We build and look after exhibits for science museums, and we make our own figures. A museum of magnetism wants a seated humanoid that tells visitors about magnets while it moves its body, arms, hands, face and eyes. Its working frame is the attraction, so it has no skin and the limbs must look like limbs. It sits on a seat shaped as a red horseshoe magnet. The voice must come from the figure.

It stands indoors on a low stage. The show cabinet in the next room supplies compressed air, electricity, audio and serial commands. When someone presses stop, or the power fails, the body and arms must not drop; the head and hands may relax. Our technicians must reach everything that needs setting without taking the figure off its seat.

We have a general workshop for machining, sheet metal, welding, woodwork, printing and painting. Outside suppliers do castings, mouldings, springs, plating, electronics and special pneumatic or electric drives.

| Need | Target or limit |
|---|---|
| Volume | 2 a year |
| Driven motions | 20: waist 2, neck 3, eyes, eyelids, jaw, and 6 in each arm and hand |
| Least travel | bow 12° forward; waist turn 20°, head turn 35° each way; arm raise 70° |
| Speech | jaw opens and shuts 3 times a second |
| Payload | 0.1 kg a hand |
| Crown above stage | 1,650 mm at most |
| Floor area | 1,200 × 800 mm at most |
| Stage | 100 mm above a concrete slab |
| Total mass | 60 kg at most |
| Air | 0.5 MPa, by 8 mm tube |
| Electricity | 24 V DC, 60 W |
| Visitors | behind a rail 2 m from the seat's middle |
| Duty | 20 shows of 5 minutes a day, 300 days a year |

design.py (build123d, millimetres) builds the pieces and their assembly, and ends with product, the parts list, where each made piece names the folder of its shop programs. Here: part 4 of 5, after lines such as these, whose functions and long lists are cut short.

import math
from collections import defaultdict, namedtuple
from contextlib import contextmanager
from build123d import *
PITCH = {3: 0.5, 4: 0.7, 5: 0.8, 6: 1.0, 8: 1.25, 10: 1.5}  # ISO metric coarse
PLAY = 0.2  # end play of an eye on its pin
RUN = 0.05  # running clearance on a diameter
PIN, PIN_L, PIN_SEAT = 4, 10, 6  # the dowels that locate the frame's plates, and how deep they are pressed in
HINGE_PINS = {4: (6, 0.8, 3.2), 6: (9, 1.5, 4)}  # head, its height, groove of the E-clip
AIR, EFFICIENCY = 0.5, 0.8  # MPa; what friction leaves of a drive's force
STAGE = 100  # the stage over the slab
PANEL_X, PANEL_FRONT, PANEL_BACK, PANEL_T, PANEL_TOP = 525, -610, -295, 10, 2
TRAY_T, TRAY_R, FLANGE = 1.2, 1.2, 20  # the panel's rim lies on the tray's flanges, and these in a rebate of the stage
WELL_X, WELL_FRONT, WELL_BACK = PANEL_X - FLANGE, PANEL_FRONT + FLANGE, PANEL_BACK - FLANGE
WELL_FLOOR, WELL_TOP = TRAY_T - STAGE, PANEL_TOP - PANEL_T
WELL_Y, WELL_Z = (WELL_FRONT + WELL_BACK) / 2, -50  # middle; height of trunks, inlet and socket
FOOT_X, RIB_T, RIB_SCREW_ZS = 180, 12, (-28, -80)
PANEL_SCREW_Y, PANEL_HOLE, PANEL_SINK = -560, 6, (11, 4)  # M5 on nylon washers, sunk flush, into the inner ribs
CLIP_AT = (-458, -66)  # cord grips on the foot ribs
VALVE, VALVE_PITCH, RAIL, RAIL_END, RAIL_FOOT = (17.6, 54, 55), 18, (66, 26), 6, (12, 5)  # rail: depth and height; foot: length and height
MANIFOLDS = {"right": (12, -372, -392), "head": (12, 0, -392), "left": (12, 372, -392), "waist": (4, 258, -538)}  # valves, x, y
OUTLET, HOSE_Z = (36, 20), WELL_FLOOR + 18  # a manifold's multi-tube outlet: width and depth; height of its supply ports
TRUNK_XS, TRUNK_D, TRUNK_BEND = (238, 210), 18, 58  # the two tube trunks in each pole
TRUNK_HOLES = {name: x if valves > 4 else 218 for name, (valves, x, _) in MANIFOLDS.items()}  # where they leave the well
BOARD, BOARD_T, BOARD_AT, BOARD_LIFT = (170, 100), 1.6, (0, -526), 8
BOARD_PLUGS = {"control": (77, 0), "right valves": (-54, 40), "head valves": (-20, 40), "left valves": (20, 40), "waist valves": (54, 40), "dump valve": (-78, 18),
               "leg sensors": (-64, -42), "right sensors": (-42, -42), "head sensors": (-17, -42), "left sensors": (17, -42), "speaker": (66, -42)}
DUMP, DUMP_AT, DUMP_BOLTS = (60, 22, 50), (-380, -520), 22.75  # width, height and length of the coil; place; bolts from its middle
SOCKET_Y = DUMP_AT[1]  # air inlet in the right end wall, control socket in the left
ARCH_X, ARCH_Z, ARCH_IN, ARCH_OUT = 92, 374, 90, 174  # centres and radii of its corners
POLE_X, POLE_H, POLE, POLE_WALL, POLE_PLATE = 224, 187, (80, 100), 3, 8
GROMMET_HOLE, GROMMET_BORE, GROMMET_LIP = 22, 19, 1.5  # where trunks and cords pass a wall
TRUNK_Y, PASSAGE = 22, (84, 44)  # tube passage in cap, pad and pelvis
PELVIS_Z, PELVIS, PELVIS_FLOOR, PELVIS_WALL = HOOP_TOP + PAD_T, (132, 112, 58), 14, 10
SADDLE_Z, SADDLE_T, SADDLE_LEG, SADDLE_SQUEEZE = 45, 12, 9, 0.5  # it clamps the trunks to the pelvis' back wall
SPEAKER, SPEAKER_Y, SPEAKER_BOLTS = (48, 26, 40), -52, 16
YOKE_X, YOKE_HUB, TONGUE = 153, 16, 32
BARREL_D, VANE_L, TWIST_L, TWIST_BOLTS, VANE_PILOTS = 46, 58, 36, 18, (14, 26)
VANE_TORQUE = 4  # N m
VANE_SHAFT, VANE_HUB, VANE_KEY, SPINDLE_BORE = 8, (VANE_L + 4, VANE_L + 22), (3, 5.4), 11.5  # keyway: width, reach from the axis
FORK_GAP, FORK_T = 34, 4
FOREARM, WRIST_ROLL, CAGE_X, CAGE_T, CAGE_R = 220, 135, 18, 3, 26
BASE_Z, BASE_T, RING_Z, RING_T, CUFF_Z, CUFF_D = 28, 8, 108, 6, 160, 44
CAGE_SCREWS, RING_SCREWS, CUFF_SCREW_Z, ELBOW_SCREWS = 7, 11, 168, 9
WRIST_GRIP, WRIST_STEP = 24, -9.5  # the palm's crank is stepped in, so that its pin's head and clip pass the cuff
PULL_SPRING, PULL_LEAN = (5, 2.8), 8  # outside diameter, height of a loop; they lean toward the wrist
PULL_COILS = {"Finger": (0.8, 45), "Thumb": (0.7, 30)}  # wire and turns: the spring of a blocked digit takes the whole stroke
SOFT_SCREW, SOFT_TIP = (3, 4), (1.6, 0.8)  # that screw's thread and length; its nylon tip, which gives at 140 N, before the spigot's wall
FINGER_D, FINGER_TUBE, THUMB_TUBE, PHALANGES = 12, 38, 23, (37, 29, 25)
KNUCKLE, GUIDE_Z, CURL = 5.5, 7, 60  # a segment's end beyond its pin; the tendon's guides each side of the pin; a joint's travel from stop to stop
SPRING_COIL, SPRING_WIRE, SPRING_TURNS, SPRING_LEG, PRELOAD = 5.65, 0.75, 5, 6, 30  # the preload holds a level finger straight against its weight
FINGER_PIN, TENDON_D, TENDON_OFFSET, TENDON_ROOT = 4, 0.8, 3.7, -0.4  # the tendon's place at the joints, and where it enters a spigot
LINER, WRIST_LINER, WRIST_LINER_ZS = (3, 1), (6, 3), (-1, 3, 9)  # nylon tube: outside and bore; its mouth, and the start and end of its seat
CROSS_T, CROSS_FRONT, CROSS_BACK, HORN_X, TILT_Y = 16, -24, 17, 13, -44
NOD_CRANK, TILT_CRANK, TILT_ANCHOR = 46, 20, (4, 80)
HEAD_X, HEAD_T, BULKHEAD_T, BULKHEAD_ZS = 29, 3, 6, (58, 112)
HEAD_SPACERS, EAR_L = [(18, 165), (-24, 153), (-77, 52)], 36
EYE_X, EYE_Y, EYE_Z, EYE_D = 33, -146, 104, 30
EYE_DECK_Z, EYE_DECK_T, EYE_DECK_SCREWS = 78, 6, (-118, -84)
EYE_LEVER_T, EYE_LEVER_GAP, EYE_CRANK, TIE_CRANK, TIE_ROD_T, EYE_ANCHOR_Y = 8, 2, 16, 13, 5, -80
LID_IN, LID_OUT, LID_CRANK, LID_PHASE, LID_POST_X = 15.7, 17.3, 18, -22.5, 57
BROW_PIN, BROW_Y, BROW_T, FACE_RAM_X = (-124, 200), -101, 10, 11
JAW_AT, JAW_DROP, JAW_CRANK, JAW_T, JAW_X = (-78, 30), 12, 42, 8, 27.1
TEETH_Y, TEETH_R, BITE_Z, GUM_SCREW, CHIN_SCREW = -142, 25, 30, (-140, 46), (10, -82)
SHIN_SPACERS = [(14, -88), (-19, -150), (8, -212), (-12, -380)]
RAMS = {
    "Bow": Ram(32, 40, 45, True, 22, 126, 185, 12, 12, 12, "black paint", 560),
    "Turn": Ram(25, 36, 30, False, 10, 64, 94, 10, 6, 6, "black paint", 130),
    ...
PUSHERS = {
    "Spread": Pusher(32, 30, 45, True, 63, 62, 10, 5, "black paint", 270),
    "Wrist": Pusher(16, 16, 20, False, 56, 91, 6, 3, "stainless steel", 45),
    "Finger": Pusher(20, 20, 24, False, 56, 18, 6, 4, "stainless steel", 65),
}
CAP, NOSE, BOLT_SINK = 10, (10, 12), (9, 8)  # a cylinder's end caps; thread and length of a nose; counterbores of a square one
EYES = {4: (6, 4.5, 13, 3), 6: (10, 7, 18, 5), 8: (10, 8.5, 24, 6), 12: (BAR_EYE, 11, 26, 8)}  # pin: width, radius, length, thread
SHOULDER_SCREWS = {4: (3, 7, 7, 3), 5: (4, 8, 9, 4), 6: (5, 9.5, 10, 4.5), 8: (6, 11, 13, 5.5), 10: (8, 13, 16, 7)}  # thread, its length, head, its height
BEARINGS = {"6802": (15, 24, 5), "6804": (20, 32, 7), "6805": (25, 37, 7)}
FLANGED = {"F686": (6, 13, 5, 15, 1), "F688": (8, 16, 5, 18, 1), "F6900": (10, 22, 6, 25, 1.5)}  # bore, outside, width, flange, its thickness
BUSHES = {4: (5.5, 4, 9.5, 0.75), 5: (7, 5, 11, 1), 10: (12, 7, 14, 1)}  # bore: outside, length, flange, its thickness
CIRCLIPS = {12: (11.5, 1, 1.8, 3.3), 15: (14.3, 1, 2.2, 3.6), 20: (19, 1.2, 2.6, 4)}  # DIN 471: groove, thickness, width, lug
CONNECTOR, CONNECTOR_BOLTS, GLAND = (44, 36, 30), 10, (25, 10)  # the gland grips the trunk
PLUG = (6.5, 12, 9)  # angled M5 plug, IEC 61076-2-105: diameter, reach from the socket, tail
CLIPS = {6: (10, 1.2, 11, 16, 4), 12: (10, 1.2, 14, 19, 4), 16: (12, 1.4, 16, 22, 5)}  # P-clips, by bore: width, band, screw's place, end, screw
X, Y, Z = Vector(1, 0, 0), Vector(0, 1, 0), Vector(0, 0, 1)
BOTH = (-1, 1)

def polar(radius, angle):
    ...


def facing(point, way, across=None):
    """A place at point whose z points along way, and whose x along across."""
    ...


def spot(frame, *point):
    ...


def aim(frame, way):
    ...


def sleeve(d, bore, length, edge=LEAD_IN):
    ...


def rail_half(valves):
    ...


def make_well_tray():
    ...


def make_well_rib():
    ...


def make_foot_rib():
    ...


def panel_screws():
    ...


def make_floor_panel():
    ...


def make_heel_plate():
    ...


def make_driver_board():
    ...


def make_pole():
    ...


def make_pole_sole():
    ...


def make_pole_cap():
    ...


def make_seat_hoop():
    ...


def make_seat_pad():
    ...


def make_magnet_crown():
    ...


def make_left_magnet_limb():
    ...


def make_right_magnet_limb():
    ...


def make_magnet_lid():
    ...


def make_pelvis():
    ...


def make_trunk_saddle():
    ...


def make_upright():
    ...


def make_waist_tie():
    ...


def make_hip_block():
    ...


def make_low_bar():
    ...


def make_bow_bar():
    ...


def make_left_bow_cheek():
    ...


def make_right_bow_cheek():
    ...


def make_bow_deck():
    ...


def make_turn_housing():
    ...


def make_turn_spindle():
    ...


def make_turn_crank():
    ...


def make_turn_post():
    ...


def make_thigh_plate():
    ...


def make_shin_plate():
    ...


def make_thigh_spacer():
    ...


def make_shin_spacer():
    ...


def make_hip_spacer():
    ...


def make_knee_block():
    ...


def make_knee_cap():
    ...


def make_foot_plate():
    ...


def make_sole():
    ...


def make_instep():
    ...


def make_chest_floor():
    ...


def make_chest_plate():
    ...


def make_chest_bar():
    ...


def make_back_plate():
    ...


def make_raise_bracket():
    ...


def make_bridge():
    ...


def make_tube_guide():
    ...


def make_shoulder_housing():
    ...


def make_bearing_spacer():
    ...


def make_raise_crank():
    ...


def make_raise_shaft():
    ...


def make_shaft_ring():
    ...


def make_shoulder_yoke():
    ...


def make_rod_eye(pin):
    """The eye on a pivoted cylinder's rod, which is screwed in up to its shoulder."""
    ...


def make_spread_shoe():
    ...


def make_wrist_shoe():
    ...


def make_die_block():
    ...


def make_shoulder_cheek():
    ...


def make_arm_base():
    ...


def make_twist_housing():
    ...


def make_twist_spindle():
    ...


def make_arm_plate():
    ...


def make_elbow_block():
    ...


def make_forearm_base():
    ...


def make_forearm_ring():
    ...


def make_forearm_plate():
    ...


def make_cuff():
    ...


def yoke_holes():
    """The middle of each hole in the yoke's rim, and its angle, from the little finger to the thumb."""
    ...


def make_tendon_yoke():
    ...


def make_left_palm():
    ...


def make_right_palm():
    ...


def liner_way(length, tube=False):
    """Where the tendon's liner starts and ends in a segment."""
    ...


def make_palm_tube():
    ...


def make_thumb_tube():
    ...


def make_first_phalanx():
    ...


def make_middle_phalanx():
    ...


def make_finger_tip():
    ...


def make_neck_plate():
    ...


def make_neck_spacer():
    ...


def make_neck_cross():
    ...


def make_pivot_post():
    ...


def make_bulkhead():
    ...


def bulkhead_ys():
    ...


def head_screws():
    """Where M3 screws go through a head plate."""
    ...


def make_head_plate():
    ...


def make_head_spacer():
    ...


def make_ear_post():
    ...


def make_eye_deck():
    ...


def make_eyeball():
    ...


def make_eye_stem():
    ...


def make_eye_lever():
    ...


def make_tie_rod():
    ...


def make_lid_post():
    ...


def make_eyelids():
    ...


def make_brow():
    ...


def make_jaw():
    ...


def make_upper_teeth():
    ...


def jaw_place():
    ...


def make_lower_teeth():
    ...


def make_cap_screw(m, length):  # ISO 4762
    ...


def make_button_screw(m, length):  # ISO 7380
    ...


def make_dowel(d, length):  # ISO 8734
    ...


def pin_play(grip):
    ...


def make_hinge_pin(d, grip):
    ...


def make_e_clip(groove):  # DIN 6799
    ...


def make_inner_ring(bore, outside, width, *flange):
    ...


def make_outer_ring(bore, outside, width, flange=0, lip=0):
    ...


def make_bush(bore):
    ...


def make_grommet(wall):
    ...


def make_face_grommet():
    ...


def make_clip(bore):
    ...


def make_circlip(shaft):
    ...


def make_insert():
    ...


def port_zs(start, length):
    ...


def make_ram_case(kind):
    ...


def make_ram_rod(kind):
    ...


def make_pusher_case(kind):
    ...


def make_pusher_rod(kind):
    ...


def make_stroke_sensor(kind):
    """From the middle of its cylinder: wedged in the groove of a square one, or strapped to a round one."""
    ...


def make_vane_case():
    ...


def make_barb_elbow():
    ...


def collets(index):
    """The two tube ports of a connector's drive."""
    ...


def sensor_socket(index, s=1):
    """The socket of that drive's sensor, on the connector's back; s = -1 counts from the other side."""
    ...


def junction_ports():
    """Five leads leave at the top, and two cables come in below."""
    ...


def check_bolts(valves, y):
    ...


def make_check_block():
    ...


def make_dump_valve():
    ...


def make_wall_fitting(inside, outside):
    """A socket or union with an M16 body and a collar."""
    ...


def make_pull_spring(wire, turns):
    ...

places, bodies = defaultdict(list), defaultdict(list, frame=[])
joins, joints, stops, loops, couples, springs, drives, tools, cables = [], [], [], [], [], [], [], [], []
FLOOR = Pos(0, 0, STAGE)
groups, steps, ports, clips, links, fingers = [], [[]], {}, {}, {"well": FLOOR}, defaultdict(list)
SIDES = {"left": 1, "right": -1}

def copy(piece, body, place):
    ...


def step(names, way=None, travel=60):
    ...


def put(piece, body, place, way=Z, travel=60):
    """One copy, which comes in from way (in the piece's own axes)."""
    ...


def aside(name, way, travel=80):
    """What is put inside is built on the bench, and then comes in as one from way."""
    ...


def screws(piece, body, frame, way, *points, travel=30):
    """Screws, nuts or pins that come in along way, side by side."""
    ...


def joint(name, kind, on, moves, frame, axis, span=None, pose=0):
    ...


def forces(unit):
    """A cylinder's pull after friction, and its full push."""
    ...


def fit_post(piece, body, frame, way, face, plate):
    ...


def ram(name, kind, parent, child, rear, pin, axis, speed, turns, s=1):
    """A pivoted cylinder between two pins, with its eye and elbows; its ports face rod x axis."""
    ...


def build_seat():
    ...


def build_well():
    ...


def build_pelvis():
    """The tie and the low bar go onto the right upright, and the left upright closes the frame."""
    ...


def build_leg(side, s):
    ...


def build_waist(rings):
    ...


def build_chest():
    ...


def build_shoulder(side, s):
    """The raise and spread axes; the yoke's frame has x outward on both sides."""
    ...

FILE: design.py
def build_head():
    head, face, half = links["head"], HEAD_X + HEAD_T, EYES[4][0] / 2
    deck, jaw, top = head * Pos(0, 0, EYE_DECK_Z), head * jaw_place(), EYE_DECK_Z + EYE_DECK_T
    lever_z, lids = EYE_DECK_Z - EYE_LEVER_GAP - EYE_LEVER_T, head * Pos(0, EYE_Y, EYE_Z)
    screws("Shoulder screw 4x6", "cross", head, X, (-half, -NOD_CRANK, 0))
    anchor = Vector(TILT_ANCHOR[0], TILT_Y + half, TILT_ANCHOR[1])
    with aside("tilt cylinder", -Y):
        ram("neck tilt", "Tilt", "head", "cross", spot(head, anchor.X, TILT_Y, anchor.Z), spot(head, TILT_CRANK, TILT_Y, 0), -Y, 45, (40, 50))
    screws("Shoulder screw 4x6", "head", head, -Y, anchor)
    screws("Shoulder screw 4x6", "cross", head, -Y, (TILT_CRANK, TILT_Y + half, 0))
    joint("eyelids", "hinge", "head", "eyelids", lids, X, (0, 45))
    joint("jaw", "hinge", "head", "jaw", jaw, X, (0, 20))
    with aside("face", -Y):
        eye_deck, x = put("Eye deck", "head", deck), EYE_CRANK - EYE_X
        fit_post("Pivot post", "head", deck, -Z, (x, EYE_ANCHOR_Y, 0), eye_deck)
        for side, s in SIDES.items():
            eye, body = head * Pos(s * EYE_X, EYE_Y, EYE_Z), f"{side} eye"
            joins.append([screws("Bush 5", "head", deck, -Z, (s * EYE_X, EYE_Y, 0))[0], eye_deck, "press"])
            screws("Nylon washer M5", "head", head, Z, (s * EYE_X, EYE_Y, top))
            stem = put("Eye stem", body, eye)
            screws("Nylon washer M5", "head", deck, -Z, (s * EYE_X, EYE_Y, -BUSHES[5][3]))
            lever = head * Pos(s * EYE_X, EYE_Y, lever_z + EYE_LEVER_T / 2) * Rot(0, 90 + 90 * s, 0)
            put("Eye lever", body, lever, s * Z)
            screws("Set screw M3x4", body, lever, -X, (-4 - (5 - RUN) / 2, 0, 0))
            joins.append([put("Eyeball", body, eye), stem, "glue"])
            joint("eyes" if s < 0 else "left eye", "hinge", "head", body, eye, Z, (-25, 25) if s < 0 else None)
        tie = head * Pos(0, EYE_Y - TIE_CRANK, lever_z)
        put("Tie rod", "tie rod", tie * Pos(0, 0, PLAY / 2 - 2 * half), -Z)
        for side, s in SIDES.items():
            screws("Shoulder screw 4x6", f"{side} eye", tie, -Z, (s * EYE_X, 0, 0))
        joint("tie rod", "hinge", "right eye", "tie rod", tie * Pos(-EYE_X, 0, 0), Z)
        loops.append({"between": ["tie rod", "left eye"], "at": spot(tie, EYE_X, 0, 0), "axis": Z})
        with aside("eye cylinder", -Z):
            ram("eyes", "Eye", "head", "right eye", spot(head, x, EYE_ANCHOR_Y, lever_z - half), spot(head, x, EYE_Y, lever_z - half), -Z, 200, (-90, -95))
        screws("Shoulder screw 4x6", "head", head, -Z, (x, EYE_ANCHOR_Y, lever_z))
        screws("Shoulder screw 4x6", "right eye", head, -Z, (x, EYE_Y, lever_z))
        posts = screws("Lid post", "head", head, Z, *[(s * LID_POST_X, EYE_Y, top) for s in BOTH])
        screws("Button screw M3x12", "head", deck, -Z, *[(s * LID_POST_X, EYE_Y, 0) for s in BOTH])
        lid_pin = Vector(half - FACE_RAM_X, *polar(LID_CRANK, LID_PHASE))
        with aside("eyelids", Z):
            shells = put("Eyelids", "eyelids", lids)
            joins.append([screws("Insert", "eyelids", lids, -X, lid_pin)[0], shells, "press"])  # the knurled insert is melted in
            with aside("lid cylinder", Z):
                ram("eyelids", "Lid", "head", "eyelids", spot(head, -FACE_RAM_X, *BROW_PIN), spot(lids, lid_pin - X * half), -X, 300, (-25, -45))
            screws("Shoulder screw 4x6", "eyelids", lids, -X, lid_pin)
        for s, post in zip(BOTH, posts):
            joins.append([screws("Dowel 2x10", "head", lids, s * X, (s * (LID_POST_X - 6.5), 0, 0))[0], post, "press"])
        with aside("jaw cylinder", Z, 220):
            ram("jaw", "Jaw", "head", "jaw", spot(head, FACE_RAM_X, *BROW_PIN), spot(jaw, FACE_RAM_X, -JAW_CRANK, 0), -X, 150, (25, 30))
        put("Brow", "head", head * Pos(0, 0, BROW_PIN[1]))
        for s in BOTH:
            screws("Shoulder screw 4x6", "head", head, s * X, (s * (FACE_RAM_X - half), *BROW_PIN))
        with aside("jaw", -Z):
            put("Jaw", "jaw", jaw)
            put("Lower teeth", "jaw", head)
            screws("Tapping screw 2.9x14", "jaw", jaw, -Z, *[(s * CHIN_SCREW[0], CHIN_SCREW[1], -JAW_T / 2) for s in BOTH])
        screws("Shoulder screw 4x6", "jaw", jaw, X, (FACE_RAM_X - half, -JAW_CRANK, 0))
    ear = (bulkhead_ys()[0], BULKHEAD_ZS[1])
    for s in BOTH:
        plate = put("Head plate", "head", head * Pos(s * (face - HEAD_T / 2), 0, 0), s * X, 8)
        if s < 0:
            screws("Head spacer", "head", head, X, *[(-HEAD_X, y, z) for y, z in HEAD_SPACERS], travel=60)
            put("Upper teeth", "head", head, -Y)
        screws("Button screw M3x8", "head", head, s * X, *[(s * face, *p) for p in head_screws() if p != ear])
        screws("Tapping screw 2.9x9.5", "head", head, s * X, (s * face, *GUM_SCREW))
        screws("Ear post", "head", head, s * X, (s * face, *ear))
        screws("Cap screw M3x45", "head", head, s * X, (s * (face + EAR_L), *ear))
        joins.append([screws("Bush 4", "head", head, s * X, (s * face, *JAW_AT))[0], plate, "press"])
        screws("Shoulder screw 4x6", "jaw", jaw, s * X, (s * JAW_X, 0, 0))


def fit_plugs():
    """The sensors whose wires go with their tubes are plugged into the connectors on the back plate."""
    for connector_name, s, tubes in (("left", 1, ARM_TUBES), ("right", -1, ARM_TUBES), ("head", 1, HEAD_TUBES)):
        seats = [links[f"{connector_name} connector"] * facing(sensor_socket(index, s), Y, Z) for name, (index, *_) in tubes.items() if f"{connector_name} {name}" not in LEAD_WAYS]
        step([copy("Sensor plug", "chest", seat) for seat in seats], Y, 20)


def build():
    build_seat()
    build_well()
    rings = build_pelvis()
    for side, s in SIDES.items():
        build_leg(side, s)
    build_waist(rings)
    build_chest()
    for side, s in SIDES.items():
        build_shoulder(side, s)
    build_head()
    fit_plugs()
    put("Floor panel", "frame", FLOOR, -Y, 330)  # it slides in under the feet, and out again to reach valves and board
    for piece, lift in (("Nylon washer M5", 0), ("Black screw M5x16", 1)):
        screws(piece, "frame", FLOOR * Pos(0, 0, lift - PANEL_SINK[1]), Z, *panel_screws())  # they go in dry, to spare the acrylic
    hang_cord()
    run_trunks()
    run_hoses()
    run_tubes()
    run_leads()
    run_tendons()


# ---------------------------------------------------------------- tubes, leads and tendons
# A way is a row of (link, x, y, z) and (clip, angle of its seat). The ways of the arms are the left arm's; the right arm's are their mirror images.
# Each span is longer than its taut way at the worst corner of the ranges. Shortest laid / longest taut: from the back clip to the cheek clip 203 / 177, and to the twist
# actuator 270 / 215; over the twist 161 / 142; over the elbow 258 / 240; the trunks over the waist 456 / 437; to the neck clip 178 / 155, and on to the head 223 / 190.
# The spread cylinder's lines lie still on the bridge, between clip and guide, and reach it in a free loop from the guide's rounded mouth; its ports look down and back.
TUBE_D, WIRE_D, LEAD_D, CORD_D, HOSE_D = 4, 2.4, 4, 6, 8
CLIP_SEATS = {10: [(2.7, -50), (2.7, 50), (3, 180)], 12: [(3.9, -32), (3.9, 32), (3.9, 90)], 16: [(5.5, -22.5), (5.5, 22.5), (1.8, 0)]}  # of a drive's two tubes and its sensor's wire: radius, angle
CORD_DROP, CORD_END = 500, (6, 12)  # the copper-coloured cord under the right elbow, and its end stop
TRUNK_BOW = [("pelvis", 124, 200), ("waist", 157, 5)]  # y and z of the slack in the three trunks that go on to the chest
ARM_TUBES = {  # drive: which of the connector's ports, colour, way
    "shoulder raise": (2, "black", [("chest", 61, 95, 163), ("chest", 108, 63, 160), ("chest", 87, 25, 94)]),
    "shoulder spread": (0, "clear", [("chest", 47, 97, 170), ("chest", 53, 110, 212), ("bridge clip", 90), ("chest", 70, -24, 263), ("guide", 0), ("chest", 85, -8, 109),
        ("shoulder", 74, 64, 0)]),
    "arm twist": (1, "yellow", [("back clip", 225), ("chest", 146, 76, 145), ("chest", 150, 30, 121), ("barrel", 75, -67, 104)]),
    "elbow": (4, "yellow", [("back clip", 135), ("chest", 150, 91, 100), ("chest", 163, 41, 120), ("cheek clip", 30), ("barrel", 55, 19, 91), ("upper arm", -33, -55, 99)]),
    "wrist": (3, "yellow", [("back clip", 315), ("chest", 164, 90, 128), ("chest", 154, 35, 119), ("cheek clip", 270), ("barrel", 45, 12, 90), ("barrel", 34, -25, 128),
        ("arm clip", 0), ("upper arm", -38, -60, 225), ("upper arm", 17, -57, 258), ("forearm", -11, -46, 5)]),
    "fingers": (5, "green", [("back clip", 45), ("chest", 143, 102, 92), ("chest", 165, 44, 103), ("cheek clip", 150), ("barrel", 41, 4, 77), ("barrel", 58, -37, 130),
        ("arm clip", 180), ("upper arm", -19, -39, 217), ("upper arm", -16, -18, 286), ("forearm", -14, 47, -11)]),
}
HEAD_TUBES = {
    "neck turn": (0, "clear", [("chest", -26, 74, 133), ("chest", -34, 38, 113)]),
    "neck nod": (1, "clear", [("chest", -1, 98, 144), ("neck", 7, 55, 172)]),
    "neck tilt": (2, "red", [("chest", -14, 60, 141), ("chest", -31, 11, 134), ("chest", -33, -51, 179), ("chest", -30, -55, 241), ("head", -5, -65, -12)]),
    "eyes": (3, "clear", [("chest", 2, 110, 175), ("chest", 2, 55, 189), ("neck clip", 0), ("head", 2, 75, -4), ("head", 0, 84, 57), ("rear grommet", 270),
        ("front grommet", 270)]),
    "eyelids": (4, "clear", [("chest", -13, 111, 187), ("chest", -15, 64, 190), ("neck clip", 120), ("head", -12, 82, 6), ("head", -12, 120, 86), ("head", -12, 86, 130),
        ("rear grommet", 150), ("front grommet", 150), ("head", -2, -60, 103)]),
    "jaw": (5, "clear", [("chest", 20, 114, 185), ("chest", 26, 62, 192), ("neck clip", 240), ("head", 18, 80, 6), ("head", 17, 124, 92), ("head", 14, 88, 138),
        ("rear grommet", 30), ("front grommet", 30), ("head", 8, -56, 109)]),
}
WAIST_TUBES = {
    "waist bow": (0, "yellow", [("pelvis", 29, 15, 258), ("pelvis", 21, -20, 232), ("pelvis", 6, -39, 176)]),
    "waist turn": (2, "yellow", [("pelvis", 14, 27, 268), ("pelvis", -18, -28, 262), ("waist", -19, -45, -40)]),
}
LEAD_WAYS = {
    "control": [("well", 400, -490, -40), ("well", 300, -468, -30), ("well", 213, -482, -47), ("well", 131, -505, -46)],
    "right valves": [("well", -90, -486, -46), ("well", -200, -486, -44), ("well", -335, -450, -36)],
    "head valves": [("well", -9, -458, -44)],
    "left valves": [("well", 54, -473, -39), ("well", 188, -483, -61), ("well", 280, -460, -70), ("well", 345, -444, -42)],
    "waist valves": [("well", 82, -494, -46), ("well", 177, -554, -40), ("well", 230, -576, -42)],
    "dump valve": [("well", -103, -513, -56), ("well", -202, -507, -79)],
    "right sensors": [("well", -250, -345, -50), ("well", -190, -350, -52), ("well", -128, -400, -50), ("well", -116, -490, -32), ("well", -56, -552, -42)],
    "head sensors": [("well", -100, -345, -50), ("well", -122, -376, -40), ("well", -116, -440, -30), ("well", -30, -548, -40)],
    "left sensors": [("well", 260, -345, -36), ("well", 190, -346, -36), ("well", 128, -400, -40), ("well", 112, -470, -26), ("well", 40, -550, -42)],
    "leg sensors": [("well", -90, -562, -48), ("well", -157, -526, -57), ("right rib clip",), ("well", -165, -392, -55), ("well", -157, -363, -4),
        ("right leg", 7, 50, -436), ("right leg", 0, 28, -380), ("right leg", 0, 4, -320), ("right leg", 0, -5, -215), ("right leg", 0, -2, -150), ("right leg", 0, -1, -90),
        ("right leg", 0, 26, -36), ("right leg", 0, 60, 26), ("right leg", 0, 110, 58), ("right leg", 0, 170, 122), ("right leg", 4, 249, 177), ("pelvis", -91, -125, 139),
        ("pelvis", -56, -60, 142), ("pelvis", -50, -6, 156)],
    "speaker": [("well", 94, -564, -50), ("well", 154, -530, -66), ("left rib clip",), ("well", 167, -392, -54), ("well", 160, -365, -4), ("left leg", -6, 52, -436),
        ("left leg", 0, 28, -380), ("left leg", 0, 4, -320), ("left leg", 0, -5, -215), ("left leg", 0, -2, -150), ("left leg", 0, -1, -90), ("left leg", 0, 26, -36),
        ("left leg", 0, 60, 26), ("left leg", 1, 110, 58), ("left leg", 10, 170, 106), ("left leg", -4, 238, 177), ("pelvis", 122, -112, 130), ("pelvis", 116, -12, 153),
        ("pelvis", 123, 78, 178), ("pelvis", 92, 122, 164), ("pelvis", 56, 76, 144), ("pelvis", 40, 8, 138), ("pelvis", -18, 4, 152)],
    "bond": [("well", -160, -392, -44), ("well", -164, -361, -4), ("right leg", -4, 56, -430), ("right leg", -6, 14, -320), ("right leg", -4, 30, -215),
        ("right leg", -4, 50, -140)],
    "loudspeaker": [("pelvis", -6, 17, 267), ("pelvis", 54, 76, 294), ("waist", 100, 44, 56), ("waist", 45, 76, 92), ("chest", 30, 13, 31)],
    "left shoulder raise": [("pelvis", -11, 40, 268), ("pelvis", 62, 75, 278), ("waist", 104, 44, 20), ("chest", 132, -10, -6)],
    "right shoulder raise": [("pelvis", -44, 40, 266), ("pelvis", -70, 84, 290), ("waist", -104, 44, 20), ("chest", -132, -10, -6)],
    "waist turn": [("pelvis", -36, -4, 262), ("waist", -8, -7, -18), ("waist", 30, -24, -2)],
    "waist bow": [("pelvis", -54, -16, 254), ("pelvis", -36, -74, 244)],
}


def at(link, x, y, z, s=1):
    """A point of a link, with the body that carries it; s = -1 is the right side."""
    link = next(name for name in (link, f"{'left' if s > 0 else 'right'} {link}") if name in links)
    return link if link in bodies else "frame", spot(links[link], s * x, y, z)


def headings(points):
    """At each inner point, the tangent of the circle through it and its neighbours."""
    return [((b - a).normalized() * (c - b).length + (c - b).normalized() * (b - a).length).normalized() for a, b, c in zip(points, points[1:], points[2:])]


def lay(d, finish, start, way, end):
    """start and end: (body, point, direction out of the port); way: (body, point) or (body, point, direction)."""
    ways = headings([p[1] for p in (start, *way, end)])
    inner = [(*p, heading)[:3] for p, heading in zip(way, ways)]
    cables.append({"d": d, "finish": finish, "through": [start, *inner, (end[0], end[1], -end[2])]})


def bends(points, radii):
    """A way on the frame that rounds each inner point of a row."""
    way = []
    for a, b, c, radius in zip(points, points[1:], points[2:], radii):
        u, v = (b - a).normalized(), (c - b).normalized()
        half = math.radians(u.get_angle(v)) / 2
        reach, rise = radius * math.tan(half), radius / math.cos(half) - radius
        way += [("frame", b - u * reach, u), ("frame", b + (v - u).normalized() * rise, (u + v).normalized()), ("frame", b + v * reach, v)]
    return way


def port(link, point, way, s=1):
    body, place = at(link, *point, s)
    return body, place, at(link, *(Vector(point) + way), s)[1] - place


def on_manifold(name, dx, dy, z, way):
    _, x, y = MANIFOLDS[name]
    return port("well", (x + dx, y + dy, z), way)


def run_trunks():
    """Four sleeved trunks: from the manifolds, under the stage, up the poles and through the magnet to the saddle in the pelvis."""
    for name, s, k in (("right", -1, 0), ("head", -1, 1), ("left", 1, 0), ("waist", 1, 1)):
        x, top, rise = s * TRUNK_XS[k], ARCH_Z + ARCH_IN + (35, 15)[k], s * (1.5, 0.5)[k] * TRUNK_D
        start, wall = on_manifold(name, 0, RAIL[0] / 2 + OUTLET[1], WELL_Z, Y), port("well", (TRUNK_HOLES[name], WELL_BACK, WELL_Z), Y)
        pole, saddle = port("well", (x, -POLE[1] / 2, WELL_Z), Y), port("pelvis", (rise, PELVIS[1] / 2 - PELVIS_WALL - TRUNK_D / 2, SADDLE_Z), Z)
        corners = [spot(FLOOR, *p) for p in ((x, TRUNK_Y, WELL_Z), (x, TRUNK_Y, top), (rise, TRUNK_Y, top))]
        lay(TRUNK_D, "black plastic", start, [wall, pole, *bends([pole[1], *corners, saddle[1]], (TRUNK_BEND, top - ARCH_Z, TRUNK_BEND))], (*saddle[:2], -Z))
        end = "frame" if name == "waist" else "chest", spot(links[f"{name} connector"], 0, CONNECTOR[1] / 2, -CONNECTOR[2] / 2 - GLAND[1]), -Z
        lay(TRUNK_D, "yellow plastic", saddle, [at(link, end[1].X, y, z) for link, y, z in TRUNK_BOW if name != "waist"], end)


def run_hoses():
    (x, y), (w, h, _) = DUMP_AT, DUMP
    elbow = lambda name, s, t: on_manifold(name, s * (rail_half(MANIFOLDS[name][0]) + 7), 7 * t, HOSE_Z, t * Y)
    for start, turns, end in ((port("well", (14 - WELL_X, SOCKET_Y, WELL_Z), X), [], port("well", (x - w / 2 - 10, y, WELL_FLOOR + h / 2), -X)),
                            (port("well", (x - 15, y + w / 2 + 10, WELL_FLOOR + h / 2), Y), (-454, -450), elbow("right", -1, -1)),
                            (elbow("right", 1, -1), (-495, -495), elbow("head", -1, -1)),
                            (elbow("head", 1, -1), (-500, -470), elbow("left", -1, -1)),
                            (elbow("left", 1, -1), (-470, -490), elbow("waist", 1, 1))):
        corners = [Vector(p[1].X, turn, p[1].Z) for p, turn in zip((start, end), turns)]
        lay(HOSE_D, "blue plastic", start, bends([start[1], *corners, end[1]], 2 * [3 * HOSE_D]), end)


def run_drive(name, connector_name, index, colour, way, s=1):
    """The two tubes of one drive and the wire of its sensor, tied side by side, from a connector through their clips and grommets."""
    held, home = [clips.get(f"{connector_name} {p[0]}") for p in way], "frame" if connector_name == "waist" else "chest"
    stations = [(clip[0], clip[1].position) if clip else at(*p, s) for p, clip in zip(way, held)]
    plug = Vector(sensor_socket(index, s)) + Y * PLUG[1] + Z * PLUG[2]
    starts = [(home, spot(links[f"{connector_name} connector"], p), Z) for p in (*[(s * x, y, z) for x, y, z in collets(index)], plug)]
    middle = [(starts[0][1] + starts[1][1]) / 2, *[p for _, p in stations], (ports[name][0][1] + ports[name][1][1]) / 2]
    across, rows = s * X, []
    for p, clip, (body, centre), heading in zip(way, held, stations, headings(middle)):
        if clip:
            _, frame, width, seats = clip
            heading = aim(frame, Y) * math.copysign(1, heading.dot(aim(frame, Y)))
            *tubes, wire = [spot(frame * Rot(0, -p[1] - angle, 0), radius, 0, 0) for radius, angle in seats]
            tubes.sort(key=across.dot)
            across = tubes[1] - tubes[0]
            rows += [[(body, seat + heading * t * width / 2, heading) for seat in (*tubes, wire)] for t in BOTH]
        else:
            across = (across - heading * across.dot(heading)).normalized() * (TUBE_D / 2 + 0.2)
            rows.append([(body, centre + offset, heading) for offset in (-across, across, heading.cross(across) * 1.2 * s)])
    lines = 2 * [(TUBE_D, f"{colour} plastic")] + [(WIRE_D, "grey plastic")] * (name not in LEAD_WAYS)
    for line, start, through, end in zip(lines, starts, zip(*rows), ports[name]):
        lay(*line, start, through, end)


def run_tubes():
    for side, s in SIDES.items():
        for name, (index, colour, way) in ARM_TUBES.items():
            run_drive(f"{side} {name}", side, index, colour, way, s)
    for connector_name, tubes in (("head", HEAD_TUBES), ("waist", WAIST_TUBES)):
        for name, (index, colour, way) in tubes.items():
            run_drive(name, connector_name, index, colour, way)


def lead_ends():
    plug = lambda name: port("well", (BOARD_AT[0] + BOARD_PLUGS[name][0], BOARD_AT[1] + BOARD_PLUGS[name][1], BOARD_LIFT - STAGE + 12), Z)
    outs, ins = [[("frame", spot(links["junction"], p), way) for p in row] for row, way in zip(junction_ports(), (Z, -Z))]
    return {
        "control": (CORD_D, "grey", port("well", (WELL_X - 14, SOCKET_Y, WELL_Z), -X), plug("control")),
        **{f"{name} valves": (CORD_D, "grey", plug(f"{name} valves"), on_manifold(name, 0, -RAIL[0] / 2 - 6, WELL_FLOOR + RAIL[1], Z)) for name in MANIFOLDS},
        "dump valve": (LEAD_D, "black", plug("dump valve"), port("well", (DUMP_AT[0] + DUMP[0] / 2 + DUMP[2], DUMP_AT[1], WELL_FLOOR + DUMP[1] / 2), X)),
        **{f"{name} sensors": (LEAD_D, "grey", on_manifold(name, s * OUTLET[0] / 2, (RAIL[0] + OUTLET[1]) / 2, WELL_Z, s * X), plug(f"{name} sensors"))
           for name, s in (("right", 1), ("head", -1), ("left", -1))},
        "leg sensors": (CORD_D, "#e6dcae", plug("leg sensors"), ins[1]),
        "speaker": (CORD_D, "#e6dcae", plug("speaker"), ins[0]),
        "bond": (WIRE_D, "red", port("well", (RIB_T / 2 + 3 - FOOT_X, CLIP_AT[0] + 4, CLIP_AT[1] + CLIPS[6][2]), Y), port("right leg", (0, SHIN_SPACERS[0][0] + 5.5, SHIN_SPACERS[0][1]), Y)),
        "loudspeaker": (LEAD_D, "black", outs[0], port("chest", (SPEAKER[0] / 2 - 4, SPEAKER_Y + SPEAKER[1] / 2, 34), Y)),
        **{name: (LEAD_D, "black", out, ports[name][2]) for name, out in zip(("left shoulder raise", "right shoulder raise", "waist turn", "waist bow"), outs[1:])},
    }


def run_lead(way, d, colour, start, end):
    through = lambda body, frame, width, _: [(body, frame.position + Y * t * width / 2, Y) for t in BOTH]
    lay(d, f"{colour} plastic", start, [point for p in way for point in (through(*clips[p[0]]) if p[0] in clips else [at(*p)])], end)


def run_leads():
    # Each cord and lead ends in a keyed plug; those that climb the legs are clipped in the well and tied to the spacers. Plugs and ties are not drawn
    for name, ends in lead_ends().items():
        run_lead(LEAD_WAYS[name], *ends)


def hang_cord():
    """A plain cord that carries neither air nor current: it hangs plumb from a screw of the right forearm, and its lower end is free"""
    body, screw, out = port("right forearm", (CAGE_X + CAGE_T + 1.7, CAGE_SCREWS, BASE_Z + BASE_T / 2), X)
    top = screw + (out - 5 * Z) * LEAD_D
    put("Cord end", "cord end", Pos(top - Z * (CORD_DROP + CORD_END[1])), -Z)
    joints.append({"name": "cord", "type": "cord", "on": body, "moves": "cord end", "at": top, "axis": -Z, "range": [0, 0]})
    lay(LEAD_D, "#d08a58 plastic", (body, screw, (out - 2 * Z).normalized()), [(body, top, -Z)], ("cord end", top - Z * CORD_DROP, Z))


def run_tendons():
    """Braided UHMWPE line, 600 N: tied to its pull spring, threaded through the liners, drawn to length and clamped under the tip's screw."""
    mouth, _, end = WRIST_LINER_ZS
    for side, s in SIDES.items():
        for (*bones, tip), start, (_, angle) in zip(fingers[side], ports[f"{side} tendons"], yoke_holes()):
            way = [port("hand", (*polar(TENDON_D, angle), z), Z, s) for z in (mouth + 1, end - 1)]
            for k, (body, frame, length) in enumerate(bones):
                ends = [spot(frame, p) for p in liner_way(length, tube=k == 0)]
                way += [(body, p, (ends[1] - ends[0]).normalized()) for p in ends]
            lay(TENDON_D, "grey plastic", start, way, (tip[0], spot(tip[1], 0, TENDON_OFFSET, GUIDE_Z), aim(tip[1], -Z)))


# ---------------------------------------------------------------- what each piece is
def made(material, finish, *names):
    return {name: {"folder": name.lower().replace(" ", "_"), "material": material, "finish": finish} for name in names}


def thread(male, d, start, end, pitch=None):
    return {"male": male, "d": d, "pitch": pitch or PITCH[d], "from": list(start), "to": list(end)}


def unit(name, material, finish, grams, *threads):
    return {"bought": name, "material": material, "finish": finish, "grams": round(grams, 1), **({"threads": list(threads)} if threads else {})}


def port_threads(radius, zs):
    return [thread(False, 5, (0, radius, z), (0, radius - 4, z)) for z in zs]


def rod_grams(air, length):
    return 0.0062 * air.rod**2 * length + 0.002 * air.bore**2 * (air.length - air.stroke - 2 * CAP)


def air_parts():
    parts, sensor = {}, "with magnetic position sensor 24 V 0.8 W, 4 to 20 mA"
    for kind, ram_unit in RAMS.items():
        name = f"double-acting air cylinder {ram_unit.bore} x {ram_unit.stroke}, rear eye, {ram_unit.closed} between pins, {forces(ram_unit)[1]:.0f} N at {AIR} MPa, {sensor}"
        _, _, eye, m = EYES[ram_unit.pin]
        shoulder = ram_unit.closed - eye
        parts[f"{kind} cylinder"] = unit(name, "aluminium", ram_unit.finish, ram_unit.grams, *port_threads(ram_unit.size / 2, port_zs(ram_unit.back, ram_unit.length)))
        parts[f"{kind} piston rod"] = unit(name, "stainless steel", "chrome", rod_grams(ram_unit, shoulder - ram_unit.back), thread(True, m, (0, 0, shoulder), (0, 0, shoulder + m + 1.5)))
    for kind, air in PUSHERS.items():
        name = f"double-acting air cylinder {air.bore} x {air.stroke}, front mounting, {forces(air)[1]:.0f} N at {AIR} MPa, {sensor}"
        mount = [] if air.square else [thread(True, NOSE[0], (0, 0, 0), (0, 0, NOSE[1]), 1)]
        parts[f"{kind} cylinder"] = unit(name, "aluminium", air.finish, air.grams, *mount, *port_threads(air.size / 2, port_zs(-air.length, air.length)))
        parts[f"{kind} piston rod"] = unit(name, "stainless steel", "chrome", rod_grams(air, air.closed + air.length), thread(True, air.thread, (0, 0, air.closed), (0, 0, air.closed + air.thread + 1.5)))
    for kind, air in {**RAMS, **PUSHERS}.items():
        parts[f"{kind} sensor"] = unit(parts[f"{kind} cylinder"]["bought"], "pbt", "black plastic", 1 + air.stroke / 15)
    vane = f"double-vane rotary air actuator {BARREL_D} x {VANE_L}, swing adjustable to 90 degrees, keyed shaft {VANE_SHAFT}, {VANE_TORQUE} N m at {AIR} MPa, {sensor}"
    for colour, finish in (("Bright", "polished aluminium"), ("Black", "black paint")):
        parts[f"{colour} vane actuator"] = unit(vane, "aluminium", finish, 200, *port_threads(BARREL_D / 2, port_zs(0, VANE_L / 2)))
    parts["Vane rotor"] = unit(vane, "stainless steel", "stainless steel", 60)
    parts["Vane sensor"] = unit(vane, "aluminium", "polished aluminium", 6)
    parts["Barb elbow"] = unit("barbed elbow M5 for 4 mm tube", "brass", "nickel", 3, thread(True, 5, (0, 0, 0), (0, 0, -3)))
    parts["Throttle elbow"] = unit("barbed elbow M5 for 4 mm tube, with a needle throttle that acts both ways, and its lock nut", "brass", "nickel", 6, thread(True, 5, (0, 0, 0), (0, 0, -3)))
    parts["Nose nut"] = unit("thin panel nut M10x1, hexagon 14, 3 thick, brass", "brass", "nickel", 2.3, thread(False, NOSE[0], (0, 0, 0), (0, 0, 3), 1))
    inserts = [thread(False, 3, (0, 0, s * CONNECTOR_BOLTS), (0, 8, s * CONNECTOR_BOLTS)) for s in BOTH]
    sockets = [thread(False, 5, (x, y, z), (x, y - 4.5, z), 0.5) for x, y, z in map(sensor_socket, range(6))]
    name = "hybrid multi-connector {} x {} x {}, 12 push-in ports for 4 mm tube and 6 keyed M5 sensor sockets, with sleeve gland".format(*CONNECTOR)
    parts["Tube connector"] = unit(name, "pbt", "grey plastic", 70, *inserts, *sockets)
    parts["Sensor plug"] = unit("keyed M5 sensor plug, 3 poles, angled, with coupling screw, 60 V 1 A", "pbt", "black plastic", 2, thread(True, 5, (0, 0, 0), (0, 0, -3.5), 0.5))
    parts["Junction box"] = unit("passive junction box, five keyed plugs and two trunk plugs, 30 V 2 A", "pbt", "black plastic", 30, *inserts)
    for valves, _, _ in MANIFOLDS.values():
        name = f"manifold of {valves} proportional pressure valves 3/2, 18 wide, 0 to 5 V, 24 V 1 W each at full setting and in proportion below it, vented at rest, with exhaust throttles, silencers and faces for check valves"
        flanges = [thread(False, 3, (x, y, z), (x, y - 9, z)) for x, y, z in check_bolts(valves, RAIL[0] / 2)]
        parts[f"Valve manifold {valves}"] = unit(name, "aluminium", "aluminium", 160 + 120 * valves, *flanges)
    parts["Check block"] = unit("double pilot-operated check valve, flanged, held open by the rail's supply air, with bleed buttons", "aluminium", "blue anodised", 30)
    parts["Dump valve"] = unit("soft-start dump solenoid valve 3/2, G1/4, 24 V 3 W, vents at rest", "aluminium", "aluminium", 260)
    parts["Air inlet union"] = unit("bulkhead union M16 for 8 mm tube", "brass", "nickel", 30, thread(True, 16, (0, 0, 0), (0, 0, -14), 1))
    parts["Control socket"] = unit("round panel socket M16, 12 pins, 3 A", "brass", "nickel", 20, thread(True, 16, (0, 0, 0), (0, 0, -14), 1))
    parts["Panel nut M16"] = unit("thin panel nut M16x1, hexagon 19, 2.5 thick, brass", "brass", "nickel", 2.6, thread(False, 16, (0, 0, 0), (0, 0, 2.5), 1))
    return parts

def standard_parts():
    standards = {"Cap screw": "ISO4762", "Button screw": "ISO7380", "Set screw": "ISO4026", "Tapping screw": "TAPPING", "Lock nut": "ISO7040", "Washer": "ISO7089", "Nylon washer": "NYLON",
                 "Nut": "ISO4032", "Clinch stud": "STUD"}
    parts = {}
    for name in places:
        kind, _, size = name.rpartition(" ")
        if kind in standards:
            parts[name] = {"bought": f"{standards[kind]} {size}", **({} if kind == "Nylon washer" else {"finish": "stainless steel"})}
        elif kind == "Shoulder screw":
            d, length = map(float, size.split("x"))
            m, deep = SHOULDER_SCREWS[d][:2]
            title = f"shoulder screw {d:g} x {length:g}, M{m}, {'ISO 7379, ' * (length >= 10)}12.9"
            parts[name] = unit(title, "alloy steel 12.9", "nickel", 0.0062 * d * d * (length + 18), thread(True, m, (0, 0, 0), (0, 0, -deep)))
        elif kind == "Dowel":
            d, length = map(int, size.split("x"))
            parts[name] = unit(f"hardened dowel pin {d} m6 x {length}, steel, ISO 8734", "hardened steel, 60 HRC", "ground steel", 0.0062 * d * d * length)
        elif kind == "Hinge pin":
            d, grip = map(float, size.split("x"))
            parts[name] = unit(f"headed hinge pin {d:g} f7, grip {grip + pin_play(grip):g}, grooved for an E-clip {HINGE_PINS[d][2]}", "hardened stainless steel 440C", "ground steel", 0.0062 * d * d * (grip + d))
        elif kind == "E-clip":
            parts[name] = {"bought": f"DIN6799 {size}", "finish": "stainless steel", "flexible": True}
        elif kind == "Circlip":
            groove, t = CIRCLIPS[int(size)][:2]
            parts[name] = {**unit(f"shaft circlip DIN 471 {size} x {t}, groove {groove} x {t + 0.1:g}", "spring steel", "blackened spring steel", int(size) / 20), "flexible": True}
        elif kind == "Grommet":
            parts[name] = unit(f"grommet for a {GROMMET_HOLE} hole in a {size} wall, bore {GROMMET_BORE}", "rubber EPDM", "black rubber", 1 + float(size) / 8)
        elif kind == "Clip":
            width, *_, m = CLIPS[int(size)]
            parts[name] = {**unit(f"nylon P-clip {size} mm, {width} wide, M{m}, black", "pa6", "black plastic", int(size) / 10), "flexible": True}
        elif kind == "Liner":
            parts[name] = unit(f"nylon cable liner {LINER[0]} x {LINER[1]}, cut to {size}", "pa6", "white plastic", 0.007 * int(size))
        elif kind == "Bush":
            outside, length, flange, _ = BUSHES[int(size)]
            parts[name] = unit(f"flanged plain bush {size} x {outside} x {length}, flange {flange}, plastic", "filled pa6 with solid lubricant", "dark grey plastic", 0.2)
    for kind, (bore, outside, width, *flange) in {**BEARINGS, **FLANGED}.items():
        grams = 0.0045 * (outside**2 - bore**2) * width
        for ring, share in (("inner", 0.3), ("outer", 0.7)):
            parts[f"Bearing {kind} {ring} ring"] = unit(f"flanged ball bearing {kind}ZZ, {bore} x {outside} x {width}", "bearing steel", "chrome", share * grams) if flange else {"bought": f"BEARING {kind}"}
    parts["Black screw M6x30"] = {"bought": "ISO4762 M6x30", "finish": "blackened steel"}
    parts["Black screw M5x8"] = {"bought": "ISO7380 M5x8", "finish": "blackened steel"}
    parts["Black screw M5x16"] = {"bought": "ISO7380 M5x16", "finish": "blackened steel"}
    m, length = SOFT_SCREW
    parts["Nylon-tipped screw"] = unit(f"socket set screw M{m}x{length}, stainless, with a nylon tip", "stainless steel", "stainless steel", 0.2, thread(True, m, (0, 0, 0), (0, 0, -length)))
    parts["Face grommet"] = unit(f"multi-hole grommet for a {GROMMET_HOLE} hole in a {BULKHEAD_T} wall, grips 6 tubes of {TUBE_D} and 3 wires of {WIRE_D}", "rubber EPDM", "black rubber", 3.5)
    parts["Wrist liner"] = unit(f"nylon cable liner {WRIST_LINER[0]} x {WRIST_LINER[1]}, cut to 10", "pa6", "white plastic", 0.2)
    parts["Cord end"] = unit("crimped end stop for 4 mm cord, 6 x 12", "copper", "copper", 1.7)
    parts["Rod bush"] = unit("wrapped composite bush 10 x 12 x 15", "mild steel strip with sintered bronze and PTFE lining", "tin-plated steel", 3.9)
    parts["Insert"] = {"bought": "INSERT M3x6"}
    parts["Clinch standoff"] = {"bought": "STANDOFF M3x8"}
    parts["Parallel key"] = unit("low parallel key DIN 6885-3 A 6 x 4 x 14", "steel C45", "steel", 2.4)
    for side in SIDES:
        title = f"torsion spring, peened music wire {SPRING_WIRE}, {SPRING_TURNS} turns of {SPRING_COIL}, {PRELOAD} +5/-0 degrees of preload"
        parts[f"{side.title()} finger spring"] = {**unit(title, "spring steel", "steel", 0.4), "flexible": True}
    for kind, rate, initial in (("Finger", 1.25, 10), ("Thumb", 1, 4)):
        wire, turns = PULL_COILS[kind]
        title = f"extension spring with loops, music wire {wire}, {PULL_SPRING[0]} outside, {turns} turns, {rate} N/mm, initial tension {initial} N"
        parts[f"{kind} pull spring"] = {**unit(title, "spring steel", "steel", 0.087 * turns * wire**2), "flexible": True}
    parts["Loudspeaker"] = unit("enclosed loudspeaker 48 x 40, 8 ohm, 3 W", "abs", "black plastic", 70, *[thread(False, 3, (s * SPEAKER_BOLTS, 0, 0), (s * SPEAKER_BOLTS, 0, 7)) for s in BOTH])
    return parts


def all_pieces():
    alloy, strong = "aluminium 6061-T6", "aluminium 7075-T6"
    return {
        **made("mild steel S235", "black paint", "Pole", "Pole sole", "Pole cap", "Seat hoop", "Seat pad"),
        **made("steel DC01", "black paint", "Well tray"),
        **made("acrylic", "#2a2420 clear", "Floor panel", "Heel plate"),
        **made("FR4", "green", "Driver board"),
        **made("PA12", "#e8300e paint", "Magnet crown", "Left magnet limb", "Right magnet limb"),
        **made("aluminium 5052-H32", "#e8300e paint", "Magnet lid"),
        **made("aluminium 5052-H32", "aluminium", "Instep"),
        **made(alloy, "aluminium", "Well rib", "Foot rib", "Pelvis", "Trunk saddle", "Upright", "Waist tie", "Hip block", "Left bow cheek", "Right bow cheek", "Bow deck", "Turn crank",
               "Thigh plate", "Shin plate", "Thigh spacer", "Shin spacer", "Hip spacer", "Knee block", "Foot plate", "Sole",
               "Chest floor", "Chest plate", "Chest bar", "Back plate", "Raise bracket", "Tube guide", "Shoulder housing", "Bearing spacer", "Raise crank", "Shoulder yoke",
               "Shoulder cheek", "Arm base", "Elbow block", "Forearm base", "Forearm ring", "Forearm plate", "Cuff", "Left palm", "Right palm",
               "Neck plate", "Neck spacer", "Neck cross", "Bulkhead", "Head plate", "Head spacer", "Eye deck", "Eye lever", "Lid post", "Brow", "Jaw"),
        **made(alloy, "black anodised", "Turn housing", "Knee cap", "Ear post"),
        "Bright twist housing": {"folder": "twist_housing", "material": alloy, "finish": "polished aluminium"},
        "Black twist housing": {"folder": "twist_housing", "material": alloy, "finish": "black anodised"},
        **made(strong, "polished aluminium", "Twist spindle"),
        **made(strong, "aluminium", "Bridge", "Arm plate", "Palm tube", "Thumb tube", "First phalanx", "Finger tip"),
        **made(strong, "black anodised", "Middle phalanx"),
        "Short phalanx": {"folder": "middle_phalanx", "material": strong, "finish": "aluminium"},
        **made("stainless steel 303", "stainless steel", "Low bar", "Bow bar", "Turn spindle", "Raise shaft", "Shaft ring", "Eye stem", "Turn post", "Pivot post"),
        **made("brass C360", "brass", "Spread shoe", "Wrist shoe", "Tendon yoke"),
        **made("brass C360", "nickel", *[f"Rod eye {pin}" for pin in EYES]),
        **made("brass C260", "brass", "Tie rod"),
        **made("acetal (POM)", "white plastic", "Die block"),
        **made("resin", "#f6efe2 plastic", "Eyeball"),
        **made("PA12", "#e9c39a paint", "Eyelids"),
        **made("PA12", "#eab496 paint", "Upper teeth"),
        **made("PA12", "#e6cfc2 paint", "Lower teeth"),
        **air_parts(),
        **standard_parts(),
    }


def copies(piece, shape):
    return [place * shape for place in places[piece]]


if __name__ == "__main__":
    build()
    assembly = Compound(children=[
        *copies("Pole sole", make_pole_sole()),  # Pole sole
        *copies("Pole", make_pole()),  # Pole
        *copies("Pole cap", make_pole_cap()),  # Pole cap
        *copies("Seat hoop", make_seat_hoop()),  # Seat hoop
        *copies("Seat pad", make_seat_pad()),  # Seat pad
        *copies("Magnet crown", make_magnet_crown()),  # Magnet crown
        *copies("Left magnet limb", make_left_magnet_limb()),  # Left magnet limb
        *copies("Right magnet limb", make_right_magnet_limb()),  # Right magnet limb
        *copies("Magnet lid", make_magnet_lid()),  # Magnet lid
        *copies("Well tray", make_well_tray()),  # Well tray
        *copies("Foot rib", make_foot_rib()),  # Foot rib
        *copies("Well rib", make_well_rib()),  # Well rib
        *copies("Driver board", make_driver_board()),  # Driver board
        *copies("Heel plate", make_heel_plate()),  # Heel plate
        *copies("Pelvis", make_pelvis()),  # Pelvis
        *copies("Trunk saddle", make_trunk_saddle()),  # Trunk saddle
        *copies("Upright", make_upright()),  # Upright
        *copies("Hip block", make_hip_block()),  # Hip block
        *copies("Waist tie", make_waist_tie()),  # Waist tie
        *copies("Shin plate", make_shin_plate()),  # Shin plate
        *copies("Shin spacer", make_shin_spacer()),  # Shin spacer
        *copies("Knee block", make_knee_block()),  # Knee block
        *copies("Thigh plate", make_thigh_plate()),  # Thigh plate
        *copies("Thigh spacer", make_thigh_spacer()),  # Thigh spacer
        *copies("Hip spacer", make_hip_spacer()),  # Hip spacer
        *copies("Foot plate", make_foot_plate()),  # Foot plate
        *copies("Sole", make_sole()),  # Sole
        *copies("Knee cap", make_knee_cap()),  # Knee cap
        *copies("Instep", make_instep()),  # Instep
        *copies("Bow deck", make_bow_deck()),  # Bow deck
        *copies("Turn post", make_turn_post()),  # Turn post
        *copies("Turn housing", make_turn_housing()),  # Turn housing
        *copies("Turn spindle", make_turn_spindle()),  # Turn spindle
        *copies("Turn crank", make_turn_crank()),  # Turn crank
        *copies("Rod eye 6", make_rod_eye(6)),  # Rod eye 6
        *copies("Left bow cheek", make_left_bow_cheek()),  # Left bow cheek
        *copies("Right bow cheek", make_right_bow_cheek()),  # Right bow cheek
        *copies("Rod eye 12", make_rod_eye(12)),  # Rod eye 12
        *copies("Low bar", make_low_bar()),  # Low bar
        *copies("Bow bar", make_bow_bar()),  # Bow bar
        *copies("Black twist housing", make_twist_housing()),  # Black twist housing
        *copies("Twist spindle", make_twist_spindle()),  # Twist spindle
        *copies("Chest floor", make_chest_floor()),  # Chest floor
        *copies("Rod eye 4", make_rod_eye(4)),  # Rod eye 4
        *copies("Neck plate", make_neck_plate()),  # Neck plate
        *copies("Neck spacer", make_neck_spacer()),  # Neck spacer
        *copies("Neck cross", make_neck_cross()),  # Neck cross
        *copies("Bulkhead", make_bulkhead()),  # Bulkhead
        *copies("Pivot post", make_pivot_post()),  # Pivot post
        *copies("Chest plate", make_chest_plate()),  # Chest plate
        *copies("Raise bracket", make_raise_bracket()),  # Raise bracket
        *copies("Chest bar", make_chest_bar()),  # Chest bar
        *copies("Back plate", make_back_plate()),  # Back plate
        *copies("Bridge", make_bridge()),  # Bridge
        *copies("Tube guide", make_tube_guide()),  # Tube guide
        *copies("Raise crank", make_raise_crank()),  # Raise crank
        *copies("Raise shaft", make_raise_shaft()),  # Raise shaft
        *copies("Shoulder housing", make_shoulder_housing()),  # Shoulder housing
        *copies("Bearing spacer", make_bearing_spacer()),  # Bearing spacer
        *copies("Shaft ring", make_shaft_ring()),  # Shaft ring
        *copies("Shoulder yoke", make_shoulder_yoke()),  # Shoulder yoke
        *copies("Spread shoe", make_spread_shoe()),  # Spread shoe
        *copies("Die block", make_die_block()),  # Die block
        *copies("Rod eye 8", make_rod_eye(8)),  # Rod eye 8
        *copies("Bright twist housing", make_twist_housing()),  # Bright twist housing
        *copies("Arm base", make_arm_base()),  # Arm base
        *copies("Shoulder cheek", make_shoulder_cheek()),  # Shoulder cheek
        *copies("Arm plate", make_arm_plate()),  # Arm plate
        *copies("Elbow block", make_elbow_block()),  # Elbow block
        *copies("Forearm base", make_forearm_base()),  # Forearm base
        *copies("Forearm ring", make_forearm_ring()),  # Forearm ring
        *copies("Tendon yoke", make_tendon_yoke()),  # Tendon yoke
        *copies("Cuff", make_cuff()),  # Cuff
        *copies("Forearm plate", make_forearm_plate()),  # Forearm plate
        *copies("Wrist shoe", make_wrist_shoe()),  # Wrist shoe
        *copies("Left palm", make_left_palm()),  # Left palm
        *copies("Palm tube", make_palm_tube()),  # Palm tube
        *copies("Short phalanx", make_middle_phalanx()),  # Short phalanx
        *copies("Middle phalanx", make_middle_phalanx()),  # Middle phalanx
        *copies("Finger tip", make_finger_tip()),  # Finger tip
        *copies("First phalanx", make_first_phalanx()),  # First phalanx
        *copies("Thumb tube", make_thumb_tube()),  # Thumb tube
        *copies("Right palm", make_right_palm()),  # Right palm
        *copies("Eye deck", make_eye_deck()),  # Eye deck
        *copies("Eye stem", make_eye_stem()),  # Eye stem
        *copies("Eye lever", make_eye_lever()),  # Eye lever
        *copies("Eyeball", make_eyeball()),  # Eyeball
        *copies("Tie rod", make_tie_rod()),  # Tie rod
        *copies("Lid post", make_lid_post()),  # Lid post
        *copies("Eyelids", make_eyelids()),  # Eyelids
        *copies("Brow", make_brow()),  # Brow
        *copies("Jaw", make_jaw()),  # Jaw
        *copies("Lower teeth", make_lower_teeth()),  # Lower teeth
        *copies("Head plate", make_head_plate()),  # Head plate
        *copies("Head spacer", make_head_spacer()),  # Head spacer
        *copies("Upper teeth", make_upper_teeth()),  # Upper teeth
        *copies("Ear post", make_ear_post()),  # Ear post
        *copies("Floor panel", make_floor_panel()),  # Floor panel
        *copies("Air inlet union", make_wall_fitting(14, 14)),  # Air inlet union
        *copies("Barb elbow", make_barb_elbow()),  # Barb elbow
        *copies("Bearing 6802 inner ring", make_inner_ring(*BEARINGS["6802"])),  # Bearing 6802 inner ring
        *copies("Bearing 6802 outer ring", make_outer_ring(*BEARINGS["6802"])),  # Bearing 6802 outer ring
        *copies("Bearing 6804 inner ring", make_inner_ring(*BEARINGS["6804"])),  # Bearing 6804 inner ring
        *copies("Bearing 6804 outer ring", make_outer_ring(*BEARINGS["6804"])),  # Bearing 6804 outer ring
        *copies("Bearing 6805 inner ring", make_inner_ring(*BEARINGS["6805"])),  # Bearing 6805 inner ring
        *copies("Bearing 6805 outer ring", make_outer_ring(*BEARINGS["6805"])),  # Bearing 6805 outer ring
        *copies("Bearing F686 inner ring", make_inner_ring(*FLANGED["F686"])),  # Bearing F686 inner ring
        *copies("Bearing F686 outer ring", make_outer_ring(*FLANGED["F686"])),  # Bearing F686 outer ring
        *copies("Bearing F688 inner ring", make_inner_ring(*FLANGED["F688"])),  # Bearing F688 inner ring
        *copies("Bearing F688 outer ring", make_outer_ring(*FLANGED["F688"])),  # Bearing F688 outer ring
        *copies("Bearing F6900 inner ring", make_inner_ring(*FLANGED["F6900"])),  # Bearing F6900 inner ring
        *copies("Bearing F6900 outer ring", make_outer_ring(*FLANGED["F6900"])),  # Bearing F6900 outer ring
        *copies("Black screw M5x16", make_button_screw(5, 16)),  # Black screw M5x16
        *copies("Black screw M5x8", make_button_screw(5, 8)),  # Black screw M5x8
        *copies("Black screw M6x30", make_cap_screw(6, 30)),  # Black screw M6x30
        *copies("Black vane actuator", make_vane_case()),  # Black vane actuator
        *copies("Bow cylinder", make_ram_case("Bow")),  # Bow cylinder
        *copies("Bow piston rod", make_ram_rod("Bow")),  # Bow piston rod
        *copies("Bow sensor", make_stroke_sensor("Bow")),  # Bow sensor
        *copies("Bright vane actuator", make_vane_case()),  # Bright vane actuator
        *copies("Bush 10", make_bush(10)),  # Bush 10
        *copies("Bush 4", make_bush(4)),  # Bush 4
        *copies("Bush 5", make_bush(5)),  # Bush 5
        *copies("Button screw M3x12", make_button_screw(3, 12)),  # Button screw M3x12
        *copies("Button screw M3x5", make_button_screw(3, 5)),  # Button screw M3x5
        *copies("Button screw M3x6", make_button_screw(3, 6)),  # Button screw M3x6
        *copies("Button screw M3x8", make_button_screw(3, 8)),  # Button screw M3x8
        *copies("Button screw M4x10", make_button_screw(4, 10)),  # Button screw M4x10
        *copies("Button screw M4x12", make_button_screw(4, 12)),  # Button screw M4x12
        *copies("Button screw M4x20", make_button_screw(4, 20)),  # Button screw M4x20
        *copies("Button screw M4x8", make_button_screw(4, 8)),  # Button screw M4x8
        *copies("Button screw M5x10", make_button_screw(5, 10)),  # Button screw M5x10
        *copies("Button screw M5x12", make_button_screw(5, 12)),  # Button screw M5x12
        *copies("Button screw M5x14", make_button_screw(5, 14)),  # Button screw M5x14
        *copies("Button screw M5x16", make_button_screw(5, 16)),  # Button screw M5x16
        *copies("Button screw M5x8", make_button_screw(5, 8)),  # Button screw M5x8
        *copies("Button screw M6x16", make_button_screw(6, 16)),  # Button screw M6x16
        *copies("Button screw M6x20", make_button_screw(6, 20)),  # Button screw M6x20
        *copies("Cap screw M3x10", make_cap_screw(3, 10)),  # Cap screw M3x10
        *copies("Cap screw M3x14", make_cap_screw(3, 14)),  # Cap screw M3x14
        *copies("Cap screw M3x25", make_cap_screw(3, 25)),  # Cap screw M3x25
        *copies("Cap screw M3x45", make_cap_screw(3, 45)),  # Cap screw M3x45
        *copies("Cap screw M4x12", make_cap_screw(4, 12)),  # Cap screw M4x12
        *copies("Cap screw M4x70", make_cap_screw(4, 70)),  # Cap screw M4x70
        *copies("Cap screw M4x80", make_cap_screw(4, 80)),  # Cap screw M4x80
        *copies("Cap screw M5x12", make_cap_screw(5, 12)),  # Cap screw M5x12
        *copies("Cap screw M5x16", make_cap_screw(5, 16)),  # Cap screw M5x16
        *copies("Cap screw M5x25", make_cap_screw(5, 25)),  # Cap screw M5x25
        *copies("Cap screw M5x30", make_cap_screw(5, 30)),  # Cap screw M5x30
        *copies("Cap screw M5x70", make_cap_screw(5, 70)),  # Cap screw M5x70
        *copies("Cap screw M6x20", make_cap_screw(6, 20)),  # Cap screw M6x20
        *copies("Cap screw M6x25", make_cap_screw(6, 25)),  # Cap screw M6x25
        *copies("Cap screw M6x50", make_cap_screw(6, 50)),  # Cap screw M6x50
        *copies("Cap screw M8x25", make_cap_screw(8, 25)),  # Cap screw M8x25
        *copies("Check block", make_check_block()),  # Check block
        *copies("Circlip 12", make_circlip(12)),  # Circlip 12
        *copies("Circlip 15", make_circlip(15)),  # Circlip 15
        *copies("Circlip 20", make_circlip(20)),  # Circlip 20
        *copies("Clinch standoff", sleeve(4.2, 3, BOARD_LIFT, 0.1)),  # Clinch standoff
        *copies("Clinch stud M4x12", make_dowel(4, 12)),  # Clinch stud M4x12
        *copies("Clinch stud M4x30", make_dowel(4, 30)),  # Clinch stud M4x30
        *copies("Clip 12", make_clip(12)),  # Clip 12
        *copies("Clip 16", make_clip(16)),  # Clip 16
        *copies("Clip 6", make_clip(6)),  # Clip 6
        *copies("Control socket", make_wall_fitting(14, 8)),  # Control socket
        *copies("Cord end", sleeve(CORD_END[0], LEAD_D, CORD_END[1])),  # Cord end
        *copies("Dowel 2x10", make_dowel(2, 10)),  # Dowel 2x10
        *copies("Dowel 4x10", make_dowel(PIN, PIN_L)),  # Dowel 4x10
        *copies("Dowel 4x20", make_dowel(4, 20)),  # Dowel 4x20
        *copies("Dump valve", make_dump_valve()),  # Dump valve
        *copies("E-clip 3.2", make_e_clip(3.2)),  # E-clip 3.2
        *copies("E-clip 4", make_e_clip(4)),  # E-clip 4
        *copies("Elbow cylinder", make_ram_case("Elbow")),  # Elbow cylinder
        *copies("Elbow piston rod", make_ram_rod("Elbow")),  # Elbow piston rod
        *copies("Elbow sensor", make_stroke_sensor("Elbow")),  # Elbow sensor
        *copies("Eye cylinder", make_ram_case("Eye")),  # Eye cylinder
        *copies("Eye piston rod", make_ram_rod("Eye")),  # Eye piston rod
        *copies("Eye sensor", make_stroke_sensor("Eye")),  # Eye sensor
        *copies("Face grommet", make_face_grommet()),  # Face grommet
        *copies("Finger cylinder", make_pusher_case("Finger")),  # Finger cylinder
        *copies("Finger piston rod", make_pusher_rod("Finger")),  # Finger piston rod
        *copies("Finger pull spring", make_pull_spring(*PULL_COILS["Finger"])),  # Finger pull spring
        *copies("Finger sensor", make_stroke_sensor("Finger")),  # Finger sensor
        *copies("Grommet 1.2", make_grommet(TRAY_T)),  # Grommet 1.2
        *copies("Grommet 10", make_grommet(PANEL_T)),  # Grommet 10
        *copies("Grommet 3", make_grommet(3)),  # Grommet 3
        *copies("Hinge pin 4x12", make_hinge_pin(FINGER_PIN, FINGER_D)),  # Hinge pin 4x12
        *copies("Hinge pin 4x24", make_hinge_pin(4, WRIST_GRIP)),  # Hinge pin 4x24
        *copies("Hinge pin 6x32", make_hinge_pin(6, TONGUE)),  # Hinge pin 6x32
        *copies("Hinge pin 6x42", make_hinge_pin(6, FORK_GAP + 2 * FORK_T)),  # Hinge pin 6x42
        *copies("Insert", make_insert()),  # Insert
        *copies("Jaw cylinder", make_ram_case("Jaw")),  # Jaw cylinder
